**Background**

Server owners have M.2 NVMe SSDs that they want to use in servers with EDSFF E1.S slots. They need an adapter card that carries one such SSD and plugs into the slot. About 10,000 a year are expected.

**Goals**

- Take any key M module 22 mm wide and 30, 42, 60 or 80 mm long. Modules are 0.8 mm thick, with parts up to 1.5 mm high on either face.
- Let the owner change the SSD, or its length, on a bench with a small screwdriver.
- Carry all four PCIe lanes and the clock at 85 ohms ±10%.
- Supply 3.3 V ±5% at up to 3 A from the slot's 12 V, drawing at most 12 W in all.
- Show by a light when the SSD is working.
- Cost no more than 9 dollars, assembled and tested, without SSD.

**Constraints**

- Host connector: SFF-TA-1002 size 1C, pins to SFF-TA-1009. Its tab is 18.3 mm wide, centred 11.23 mm from the card's datum edge and no wider for at least 6 mm from its tip, with 56 contacts at 0.6 mm pitch.
- Card to SFF-TA-1006: 31.5 ±0.2 mm wide, 1.57 ±0.13 mm thick, at most 111.49 mm long.
- Some owners bolt the card into trays with M2 screws. It needs grounded holes at (2.5, 12.95), (2.5, 107.19), (29, 8.95) and (29, 106.19) mm, measured from the datum edge and the tab's tip.
- Bays are of the 15 mm class. With the SSD fitted, 6 mm is free above the card and 1 mm below it.
- Mass at most 20 g without SSD, since the connector alone may have to hold the card.
- The host blows at least 0.8 l/s past the card, entering opposite the connector at up to 35 °C.
- The slot is switched off before a card is changed.

---

Positions are in mm: x from the card's datum edge, y from the tip of its fingers.

## What the slot and the SSD leave open

**1. The power budget allows only a switching converter.** An SSD drawing 3 A from a supply 5% high takes 3.3 × 1.05 × 3 = 10.4 W. The slot gives 12 W, so 1.6 W is left for losses. A linear regulator would pass the same 3 A from 12 V and draw 36 W. A step-down converter with its inductor should lose about 0.9 W, an estimate to be tested. That makes 11.3 W, or 0.94 A at 12 V.

**2. The lanes go straight through.** Both ends speak PCIe, so a bridge chip would add cost and heat for nothing. The cost aim also rules out hot-plug circuitry, which a switched-off slot doesn't need.

**3. The card stays bare.** Two aluminium covers 0.8 thick would weigh 2 × 31.5 × 109.7 × 0.8 × 0.0027 = 15 g. With 12 g of card that passes the 20 g limit. Covers would also keep the host's air off the SSD.

## Fitting an 80 mm SSD and a power supply on a 31.5 mm card

**4. The M.2 socket sits at the finger end.** The module's edge seats at y = 20.2, which puts the tail of the longest module at 100.2. Turned round, with the socket at the far end, the lanes would run about 80 mm further under the module. The socket's housing starts at y = 17, 10 mm behind the tab's root, so the pairs have room to change from finger pitch to socket pitch.

**5. The SSD lies off centre, at x = 20.** A 22 mm module on the centreline would leave 4.75 mm on each side, and the inductor is 7.0 wide over its leads. Moved to x = 20, the module covers x = 9 to 31 and leaves a 9 mm strip. The inductor occupies x = 1 to 8 in it, 1 mm clear of the module.

**6. The SSD stands 2.5 mm above the card.** Parts 1.5 high on its underside then clear the card by 1.0. The stack is 2.5 + 0.8 + 1.5 = 4.8 mm, within the 6 mm free. Putting the 3 mm inductor under the SSD instead would need 3 + 1.5 + 0.8 + 1.5 = 6.8 mm, which doesn't fit.

## The card as a plug

**7. Four-layer FR-4, 1.57 thick.** Transmit pairs and supply run on top, receive pairs underneath, with two ground planes between. On two layers the ground would lie a full board thickness from the pairs, which makes 85 ohms hard to reach at this pitch. The fingers are hard gold, because they slide in the host's contacts.

**8. The tab is 7 long.** Its root corners are rounded to 0.8, because a router can't cut them sharp. The rounding starts 6.2 from the tip, against the 6 required. The tip has 0.5 corner chamfers and a 30° bevel 0.6 deep on both faces, which thins it to 0.88 and leads it into the connector. The tab is off centre, so on a card turned upside down it lies 31.5 − 2 × 11.23 = 9.0 mm out of place and can't enter.

**9. The corner holes are 2.2**, plated and grounded, to pass the M2 screws of the trays. Three have copper rings of 4. The hole at (29, 8.95) is only 1.95 from the shoulder beside the tab, so its ring is 3.6.

**10. The card ends at 109.7**, 2.5 past the last hole's centre. This leaves 0.5 of board outside that hole's ring, and nothing else needs more length.

## Holding four lengths of SSD

**11. One movable standoff and four holes**, 30, 42, 60 and 80 from the seat. Fixed posts at every length would be quicker for the owner. But a post 2.5 high at the 30 mm place would foul the parts under an 80 mm module. One standoff also costs less than four.

**12. The standoff locates the module on the card.**

- A spigot of 2.85 × 1.3 centres it in the 3.0 hole.
- The 5 mm body holds the tail level at 2.5.
- A 3.2 collar stands in the module's 3.5 notch and stops it backing out. The play is 0.15 + 0.075 = 0.23, and the upper contacts touch 1.1 from the slot's floor, so they stay 0.87 inside the module's edge.
- The collar is too wide for the card's hole, so the standoff can't seat upside down.

**13. Two M2 × 2 screws, one from each end.** The lower one fixes the standoff and stays in place; the upper one releases the SSD. The collar is 0.2 lower than the module is thick and the spigot 0.27 shorter than the card, so both heads clamp. Their tips stay 0.87 apart. At 0.1 N·m a screw pulls about 0.1 / (0.2 × 0.002) = 250 N. The spigot's section is π/4 × (2.85² − 2²) = 3.2 mm², so it sees about 77 MPa. Half-hard C360 brass yields at about 300.

## How 10,000 a year are made

- **Board:** etched, pressed, drilled, plated, gold-finished, routed and bevelled in a panel with rails. All parts are on one face, so one reflow does the whole card. This serves the cost aim most.
- **Standoff:** turned, tapped and parted from 5 mm bright brass bar in one chucking, then tumbled. The body keeps the bar's skin, so its diameter needs no cut.

**Bought parts**

- M.2 socket, key M, 67 contacts, 4.2 high. Its contacts have a free gap of 0.4, so a 0.8 module bends each row by 0.2. Pegs of 1.5 and 1.0 fit only one way round.
- Moulded inductor, 3.3 µH, 6 A. At 500 kHz the ripple is (12 − 3.3) × 0.275 / (3.3 µH × 500 kHz) = 1.45 A, so the peak is 3.7 A.
- Converter, capacitors, resistors and LED on tape. The SSD's activity pin drives the LED.
- Two wafer-head M2 × 2 screws, with heads 0.7 high.

## Order of assembly

1. Make and test the bare boards in their panel.
2. Print paste; place the small parts and the inductor, then the socket with its pegs in their holes.
3. Reflow, inspect and cut the cards out.
4. Apply 12 V, load the 3.3 V output and try the link with an SSD.
5. Run both screws into the standoff and bag the set with the card. The standoff is 4.4 long, so the two 2 mm screws don't meet.

## Check against the brief

| Target | Verdict |
|---|---|
| Modules of 30, 42, 60 and 80 mm, parts 1.5 high | Met; 2.5 under the module |
| SSD changed with a screwdriver | Met; one screw, or two to change length |
| Four lanes and clock, 85 ohms ±10% | To be tested |
| 3.3 V ±5% at 3 A | To be tested |
| Input at most 12 W | 11.3 W by estimate; to be tested |
| Activity light | To be tested with an SSD; an LED is on the activity pin |
| 9 dollars | Not costed; served by one-sided assembly, no bridge chip, no case and a single standoff |
| Connector tab | Outline met; no wider than 18.3 for 6.2 from the tip. The 56 fingers belong to the copper layout, where their pins are still to be checked against SFF-TA-1009 |
| Width, thickness, length | Length met, 109.7 against 111.49. Width and thickness are 31.5 and 1.57 nominal; the board order must state ±0.2 and ±0.13, since the usual ±10% on thickness is ±0.16 |
| Grounded corner holes for M2 | Size and places met, 2.2; grounding to be tested on the bare boards |
| 6 mm above, 1 mm below | Met; 4.8 and 0.7 |
| At most 20 g | Met; board 3,317 mm² × 1.57 × 0.00185 = 9.6 g, about 12 g with parts and fixing set |
| Cooling | Not met at full load, by estimate; 11.3 W warms 0.8 l/s by about 12 °C, and the converter's junction is estimated at 100 °C against 125. At a steady 10.4 W the SSD overheats: its two 22 × 80 faces, even at 50 W/m²K, run 59 °C above the 35 °C air, so 94 against the usual limit of 70. A heat sink in the 1.2 left above it, or more air, must be worked out before release |

**Trade-offs I accept, unless marked open**

- There is no latch; contact friction alone holds the card unless it is bolted to a tray.
- The card is shorter than a full E1.S card and its socket is too tall for a 5.9 mm bay, so it won't pass a drive's envelope gauge.
- The corner holes are 0.3 wider than the standard's 1.9.
- The ring at the shoulder is 0.15 from the routed edge, where board makers like 0.3. Open: reduce the ring to 3.3, or get the maker's agreement.
- The socket stands 0.55 from the long edge, so a host with deep guide grooves would foul it. Open: the buyer must tell us how deep his hosts' grooves are.
- The host's management bus and power-disable signals are not connected. Open until the pin check.
- The SSD has no heat sink and relies on the host's air. Open, as the cooling sum above shows.

design.py (build123d, millimetres) builds the pieces and their assembly, and ends with product, the parts list, where each made piece names the folder of its shop programs. Its other words: joins: how the copies of a body hold; order: each copy with the way it comes from, and how far; show: about six seconds of the product at work; beside: lies by the product; yearly: how many are made in a year; spec: the ratings, loads, sizes and flows of such a product; tools: tool points with their payload.

FILE: design.py
"""E1.S to M.2 SSD adapter. It lies parts up; x runs from the card's datum edge, y from the tip of its fingers."""
from math import radians, tan

from build123d import *


# Card: width, thickness and the places of the corner holes to SFF-TA-1006
CARD_W = 31.5
CARD_L = 109.7  # ends 2.5 past its last hole, 1.8 short of the standard's 111.49
CARD_T = 1.57
CORNER_HOLES = [(2.5, 12.95), (2.5, 107.19), (29, 8.95), (29, 106.19)]
CORNER_HOLE_D = 2.2  # clears M2 (ISO 273 fine), and so any screw made for the standard's 1.9
CORNER_RINGS_D = (4, 4, 3.6, 4)  # the one at the shoulder is smaller

# Finger tab for an SFF-TA-1002 connector of size 1C, centred as SFF-TA-1006 has it
TAB_X, TAB_W, TAB_L = 11.23, 18.3, 7
TAB_ROOT_R, TAB_CHAMFER = 0.8, 0.5
BEVEL_ANGLE, BEVEL_DEPTH = 30, 0.6

# M.2 module (PCI Express M.2): its edge seats at SEAT_Y, and its tail lies over one of the standoff holes
SSD_X, SEAT_Y, SSD_LENGTHS, SSD_T = 20, 20.2, (30, 42, 60, 80), 0.8
SSD_LIFT = 2.5  # room under the module
STANDOFF_HOLES = [(SSD_X, SEAT_Y + length) for length in SSD_LENGTHS]
STANDOFF_HOLE_D, STANDOFF_RING_D = 3, 5.1

# M.2 key M socket, from the middle of the slot's floor and the top of the card
SOCKET_W, SOCKET_BACK, SOCKET_FRONT = 21.9, -3.2, 4
ROOF_FRONT, WALL_FRONT = 2.1, 3.4
SOCKET_H, WALL_H = 4.2, 4.05
SLOT_W = 20.15
SLOT_H = 0.9
SLOT_Z = SSD_LIFT + SSD_T / 2
LEAD_IN, TILT_ROOM = 0.4, 0.6  # the module enters at a slant
KEY_X, KEY_W, KEY_L, KEY_R = -6.125, 1.1, 3, 0.3
PEGS, PEG_Y = [(-10, 1.6), (10, 1.1)], 1.75  # x and hole
PEG_L, PEG_PLAY = 0.9, 0.1
PIN_PITCH, PIN_1_X = 0.5, 9.25
PIN_X = {n: PIN_1_X - (n - 1) * PIN_PITCH / 2 for n in range(1, 76) if not 59 <= n <= 66}
CONTACT_W, CONTACT_T = 0.2, 0.15
UPPER_TOUCH, LOWER_TOUCH, CONTACT_GAP = 1.1, 2, 0.4
HOLD_DOWN_X, HOLD_DOWN_W, HOLD_DOWN_L, HOLD_DOWN_T, HOLD_DOWN_H = 10.45, 1, 2, 0.2, 1.6
HOLD_DOWNS = [Pos(side * HOLD_DOWN_X, SOCKET_BACK - HOLD_DOWN_T) for side in (-1, 1)]
UPPER_PINS = [Pos(x, 0) for n, x in PIN_X.items() if n % 2]
LOWER_PINS = [Pos(x, 0) for n, x in PIN_X.items() if not n % 2]

# The socket's lands, to the top-side land pattern of PCI Express M.2, whose datum is the pegs
ODD_Y, EVEN_Y, HOLD_DOWN_Y = PEG_Y - 5.275, PEG_Y + 2.275, PEG_Y - 4.5
LAND_W, LAND_L, HOLD_DOWN_LAND = 0.3, 1.55, (1.45, 2.75)
TOE, LONG_TOE = 0.25, 0.5  # land beyond each tail; the front row has this much more
BACK_TAIL, FRONT_TAIL = ODD_Y - LAND_L / 2 + TOE, EVEN_Y + LAND_L / 2 - TOE

# Moulded inductor
INDUCTOR_AT = (4.5, 37.9)
INDUCTOR_W, INDUCTOR_R, INDUCTOR_EDGE_R = 6.6, 0.7, 0.2
INDUCTOR_H = 3
LEAD_W, LEAD_T = 3, 0.2
LEAD_L, LEAD_H = 1.6, 1.8

# Fixing set, packed loose with the card. A screw from below fixes the standoff in one of the four holes, where it stays;
# a second screw, from above, clamps the module. Spigot and collar are lower than card and module are thick, so both heads squeeze
SET_AT = (40, 100)
STANDOFF_D, EDGE_BREAK = 5, 0.1
SPIGOT_D, SPIGOT_L = STANDOFF_HOLE_D - 0.15, 1.3  # centres it in the card
COLLAR_D, COLLAR_H, COLLAR_CHAMFER = 3.2, 0.6, 0.2  # stands in the 3.5 notch of an M.2 module
COLLAR_TOP = SSD_LIFT + COLLAR_H
THREAD_D, THREAD_PITCH = 2, 0.4  # M2, right through
SCREW_L, HEAD_D, HEAD_H, CROSS_L, CROSS_W = 2, 5, 0.7, 1.8, 0.4

ON_FLOOR = (Align.CENTER, Align.CENTER, Align.MIN)
FROM_BACK = (Align.CENTER, Align.MIN, Align.MIN)


def card_outline():
    with BuildSketch() as outline:
        with Locations((0, TAB_L)):
            Rectangle(CARD_W, CARD_L - TAB_L, align=Align.MIN)
        with Locations((TAB_X, 0)):
            Rectangle(TAB_W, TAB_L, align=(Align.CENTER, Align.MIN))
        fillet(outline.vertices().group_by(Axis.Y)[1].sort_by(Axis.X)[1:-1], TAB_ROOT_R)
        chamfer(outline.vertices().group_by(Axis.Y)[0], TAB_CHAMFER)
    return outline.sketch


def make_board():
    with BuildPart() as board:
        extrude(card_outline(), CARD_T)
        drop = BEVEL_DEPTH * tan(radians(BEVEL_ANGLE))
        with BuildSketch(Plane.YZ):
            Polygon((0, 0), (BEVEL_DEPTH, 0), (0, drop), align=None)
            Polygon((0, CARD_T), (0, CARD_T - drop), (BEVEL_DEPTH, CARD_T), align=None)
        extrude(amount=CARD_W, mode=Mode.SUBTRACT)
        with Locations(*CORNER_HOLES):
            Hole(CORNER_HOLE_D / 2)
        with Locations(*STANDOFF_HOLES):
            Hole(STANDOFF_HOLE_D / 2)
        for x, d in PEGS:
            with Locations((SSD_X + x, SEAT_Y + PEG_Y)):
                Hole(d / 2)
    return board.part


def contact_row(pins, *path):
    """One strip at each pin, bent along a path of (y, z) points."""
    with BuildPart() as strip:
        with BuildSketch(Plane.YZ):
            with BuildLine():
                FilletPolyline(*path, radius=CONTACT_T)
            trace(line_width=CONTACT_T)
        extrude(amount=CONTACT_W / 2, both=True)
    with BuildPart() as row:
        with Locations(*pins):
            add(strip.part)
    return row.part


def make_upper_contacts():
    foot, leg = CONTACT_T / 2, SOCKET_BACK + CONTACT_T / 2
    root, touch = SLOT_Z + 0.7, SLOT_Z + (CONTACT_GAP + CONTACT_T) / 2
    return contact_row(UPPER_PINS, (BACK_TAIL, foot), (leg, foot), (leg, root), (-0.5, root),
                       (UPPER_TOUCH, touch), (UPPER_TOUCH + 0.4, touch + 0.3))


def make_lower_contacts():
    foot, leg = CONTACT_T / 2, SOCKET_FRONT - CONTACT_T / 2
    root, touch = SLOT_Z - 0.7, SLOT_Z - (CONTACT_GAP + CONTACT_T) / 2
    return contact_row(LOWER_PINS, (FRONT_TAIL, foot), (leg, foot), (leg, root), (LOWER_TOUCH, touch), (LOWER_TOUCH - 0.4, touch - 0.3))


def make_hold_down():
    with BuildPart() as tab:
        Box(HOLD_DOWN_W, HOLD_DOWN_L, HOLD_DOWN_T, align=FROM_BACK)
        Box(HOLD_DOWN_W, HOLD_DOWN_T, HOLD_DOWN_H, align=FROM_BACK)
    return tab.part


def make_socket():
    shelf, ceiling = SLOT_Z - SLOT_H / 2, SLOT_Z + SLOT_H / 2
    with BuildPart() as socket:
        with BuildSketch(Plane.YZ):
            Polygon((SOCKET_BACK, 0), (SOCKET_FRONT, 0), (SOCKET_FRONT, shelf), (WALL_FRONT, shelf),
                    (WALL_FRONT, WALL_H), (SOCKET_BACK, WALL_H), align=None)
        extrude(amount=SOCKET_W / 2, both=True)
        with Locations((0, SOCKET_BACK)):
            Box(SLOT_W, ROOF_FRONT - SOCKET_BACK, SOCKET_H, align=FROM_BACK)
        # slot, open to the top ahead of the roof
        with BuildSketch(Plane.YZ):
            Polygon((0, shelf - TILT_ROOM), (LOWER_TOUCH, shelf), (WALL_FRONT, shelf), (WALL_FRONT, SOCKET_H), (ROOF_FRONT, SOCKET_H),
                    (ROOF_FRONT, ceiling + LEAD_IN), (UPPER_TOUCH, ceiling), (0, ceiling), align=None)
        extrude(amount=SLOT_W / 2, both=True, mode=Mode.SUBTRACT)
        with BuildSketch() as key:
            with Locations((KEY_X, 0)):
                Rectangle(KEY_W, KEY_L, align=(Align.CENTER, Align.MIN))
            fillet(key.vertices().group_by(Axis.Y)[-1], KEY_R)
        extrude(amount=ceiling + LEAD_IN)
        # a channel for each contact, with room for its beam to bend
        with Locations(Pos(0, SOCKET_BACK)), Locations(*UPPER_PINS):
            Box(CONTACT_W, 2 * CONTACT_T, ceiling, align=FROM_BACK, mode=Mode.SUBTRACT)
            with Locations(Pos(0, 0, SLOT_Z)):
                Box(CONTACT_W, LOWER_TOUCH - SOCKET_BACK, SLOT_H, align=FROM_BACK, mode=Mode.SUBTRACT)
        with Locations(Pos(0, SOCKET_FRONT)), Locations(*LOWER_PINS):
            Box(CONTACT_W, 4 * CONTACT_T, shelf, align=ON_FLOOR, mode=Mode.SUBTRACT)
        with Locations(Pos(0, UPPER_TOUCH, shelf - TILT_ROOM)), Locations(*LOWER_PINS):
            Box(CONTACT_W, SOCKET_FRONT, TILT_ROOM, align=FROM_BACK, mode=Mode.SUBTRACT)
        with Locations(*HOLD_DOWNS):
            add(make_hold_down(), mode=Mode.SUBTRACT)
        for x, d in PEGS:
            with Locations((x, PEG_Y, -PEG_L)):
                Cylinder((d - PEG_PLAY) / 2, PEG_L, align=ON_FLOOR)
    return socket.part


def make_inductor():
    with BuildPart() as core:
        with BuildSketch(Plane.XY.offset(LEAD_T)):
            RectangleRounded(INDUCTOR_W, INDUCTOR_W, INDUCTOR_R)
        extrude(amount=INDUCTOR_H - LEAD_T)
        fillet(core.edges().group_by(Axis.Z)[-1], INDUCTOR_EDGE_R)
    return core.part


def make_inductor_lead():
    with BuildPart() as lead:
        with Locations((INDUCTOR_W / 2 + LEAD_T, 0)):
            Box(LEAD_L, LEAD_W, LEAD_T, align=(Align.MAX, Align.CENTER, Align.MIN))
            Box(LEAD_T, LEAD_W, LEAD_H, align=(Align.MAX, Align.CENTER, Align.MIN))
    return lead.part


def make_standoff():
    with BuildPart() as standoff:
        Cylinder(STANDOFF_D / 2, SSD_LIFT, align=ON_FLOOR)
        chamfer(standoff.edges().filter_by(GeomType.CIRCLE), EDGE_BREAK)
        Cylinder(COLLAR_D / 2, COLLAR_TOP, align=ON_FLOOR)
        chamfer(standoff.edges().sort_by(Axis.Z)[-1], COLLAR_CHAMFER)
        with Locations((0, 0, -SPIGOT_L)):
            Cylinder(SPIGOT_D / 2, SPIGOT_L, align=ON_FLOOR)
        chamfer(standoff.edges().sort_by(Axis.Z)[0], EDGE_BREAK)
        with Locations((0, 0, COLLAR_TOP)):
            CounterSinkHole(THREAD_D / 2, THREAD_D / 2 + EDGE_BREAK, counter_sink_angle=90)
    return standoff.part


def make_screw():
    with BuildPart() as screw:
        Cylinder(HEAD_D / 2, HEAD_H, align=ON_FLOOR)
        with Locations((0, 0, -SCREW_L)):
            Cylinder(THREAD_D / 2, SCREW_L, align=ON_FLOOR)
        with BuildSketch(Plane.XY.offset(HEAD_H)):
            Rectangle(CROSS_L, CROSS_W)
            Rectangle(CROSS_W, CROSS_L)
        extrude(amount=-HEAD_H, mode=Mode.SUBTRACT)
    return screw.part


if __name__ == "__main__":
    at_socket, at_inductor, beside = Pos(SSD_X, SEAT_Y, CARD_T), Pos(*INDUCTOR_AT, CARD_T), Pos(*SET_AT, HEAD_H)
    lead, hold_down, screw = make_inductor_lead(), make_hold_down(), make_screw()
    assembly = Compound(children=[
        Location() * make_board(),  # Board-1
        at_inductor * make_inductor(),  # Inductor-1
        *[at_inductor * Rot(0, 0, turn) * lead for turn in (0, 180)],  # Inductor lead
        at_socket * make_socket(),  # Socket housing-1
        at_socket * make_upper_contacts(),  # Upper contacts-1
        at_socket * make_lower_contacts(),  # Lower contacts-1
        *[at_socket * place * hold_down for place in HOLD_DOWNS],  # Hold-down tab
        beside * Rot(180, 0, 0) * screw,  # Screw-1
        beside * Pos(0, 0, SPIGOT_L) * make_standoff(),  # Standoff-1
        beside * Pos(0, 0, SPIGOT_L + COLLAR_TOP) * screw,  # Screw-2
    ])

SOCKET, INDUCTOR = "M.2 socket, key M, 67 contacts, 4.2 high", "moulded power inductor 3.3 uH 6 A"
INDUCTOR_LEADS = ["Inductor lead-1", "Inductor lead-2"]
FIXING_SET = ["Screw-1", "Standoff-1", "Screw-2"]
SOCKET_METAL = ["Upper contacts-1", "Lower contacts-1", "Hold-down tab-1", "Hold-down tab-2"]

product = {
    "name": "E1.S to M.2 SSD adapter",
    "yearly": 10000,
    "pieces": {
        "Board": {"folder": "board", "material": "FR4", "finish": "black plastic"},  # black solder mask, gold on all bare copper
        "Inductor": {"bought": INDUCTOR, "material": "pressed iron powder", "finish": "#9c9c9e paint", "grams": 0.7},
        "Inductor lead": {"bought": INDUCTOR, "material": "phosphor bronze", "finish": "tin"},
        "Socket housing": {"bought": SOCKET, "material": "LCP V0", "finish": "#62657a plastic", "grams": 0.8},
        # 34 upper and 33 lower contacts, each a strip of its own, stand as two rows
        "Upper contacts": {"bought": SOCKET, "material": "phosphor bronze", "finish": "gold"},
        "Lower contacts": {"bought": SOCKET, "material": "phosphor bronze", "finish": "gold"},
        "Hold-down tab": {"bought": SOCKET, "material": "stainless steel 304", "finish": "tin"},
        "Standoff": {"folder": "standoff", "material": "brass C360", "finish": "brass"},
        "Screw": {"bought": "wafer-head screw M2x2", "material": "steel", "finish": "nickel",
                  "threads": [{"male": True, "d": THREAD_D, "pitch": THREAD_PITCH, "from": [0, 0, 0], "to": [0, 0, -SCREW_L]}]},
    },
    "joins": [[copy, "Board-1", "solder"] for copy in INDUCTOR_LEADS + SOCKET_METAL],
    "beside": FIXING_SET,  # screwed together as it comes in the bag
    "order": [  # the board's small parts, the inductor and the socket are soldered in one reflow
        {"put": ["Board-1"]},
        {"put": ["Inductor-1", *INDUCTOR_LEADS], "from": [0, 0, 1], "travel": 5},
        {"put": ["Socket housing-1", *SOCKET_METAL], "from": [0, 0, 1], "travel": 5},
        *[{"put": [copy], "from": [0, 0, 1], "travel": 8} for copy in FIXING_SET],
    ],
    "show": [{"light": lit, "seconds": seconds} for seconds in (0.4, 0.6, 2) for lit in (False, True)],  # the LED shows the SSD at work
    "spec": {
        "volts": 12, "watts": 11.3, "grams": 12,  # at most: an SSD that draws 3 A at 3.3 V + 5%, and 0.9 W lost in converter and inductor
        # an E1.S tab, width and hole pattern, but no drive's envelope: the card is short and its socket too tall for a 5.9 bay
        "mates": [["Board-1", "E1.S"], ["Socket housing-1", "M.2 key M socket"]],
        # no latch: the host's contacts hold it by friction. M.2 has no hot plugging, so the slot is switched off first
        "swap": {"pull": [0, 1, 0], "grip": "Board-1", "tools": False},
        "air": {"in": [0, 1, 0], "watts": 11.3, "rise": 15},  # the converter's loss and the SSD's heat
    },
}
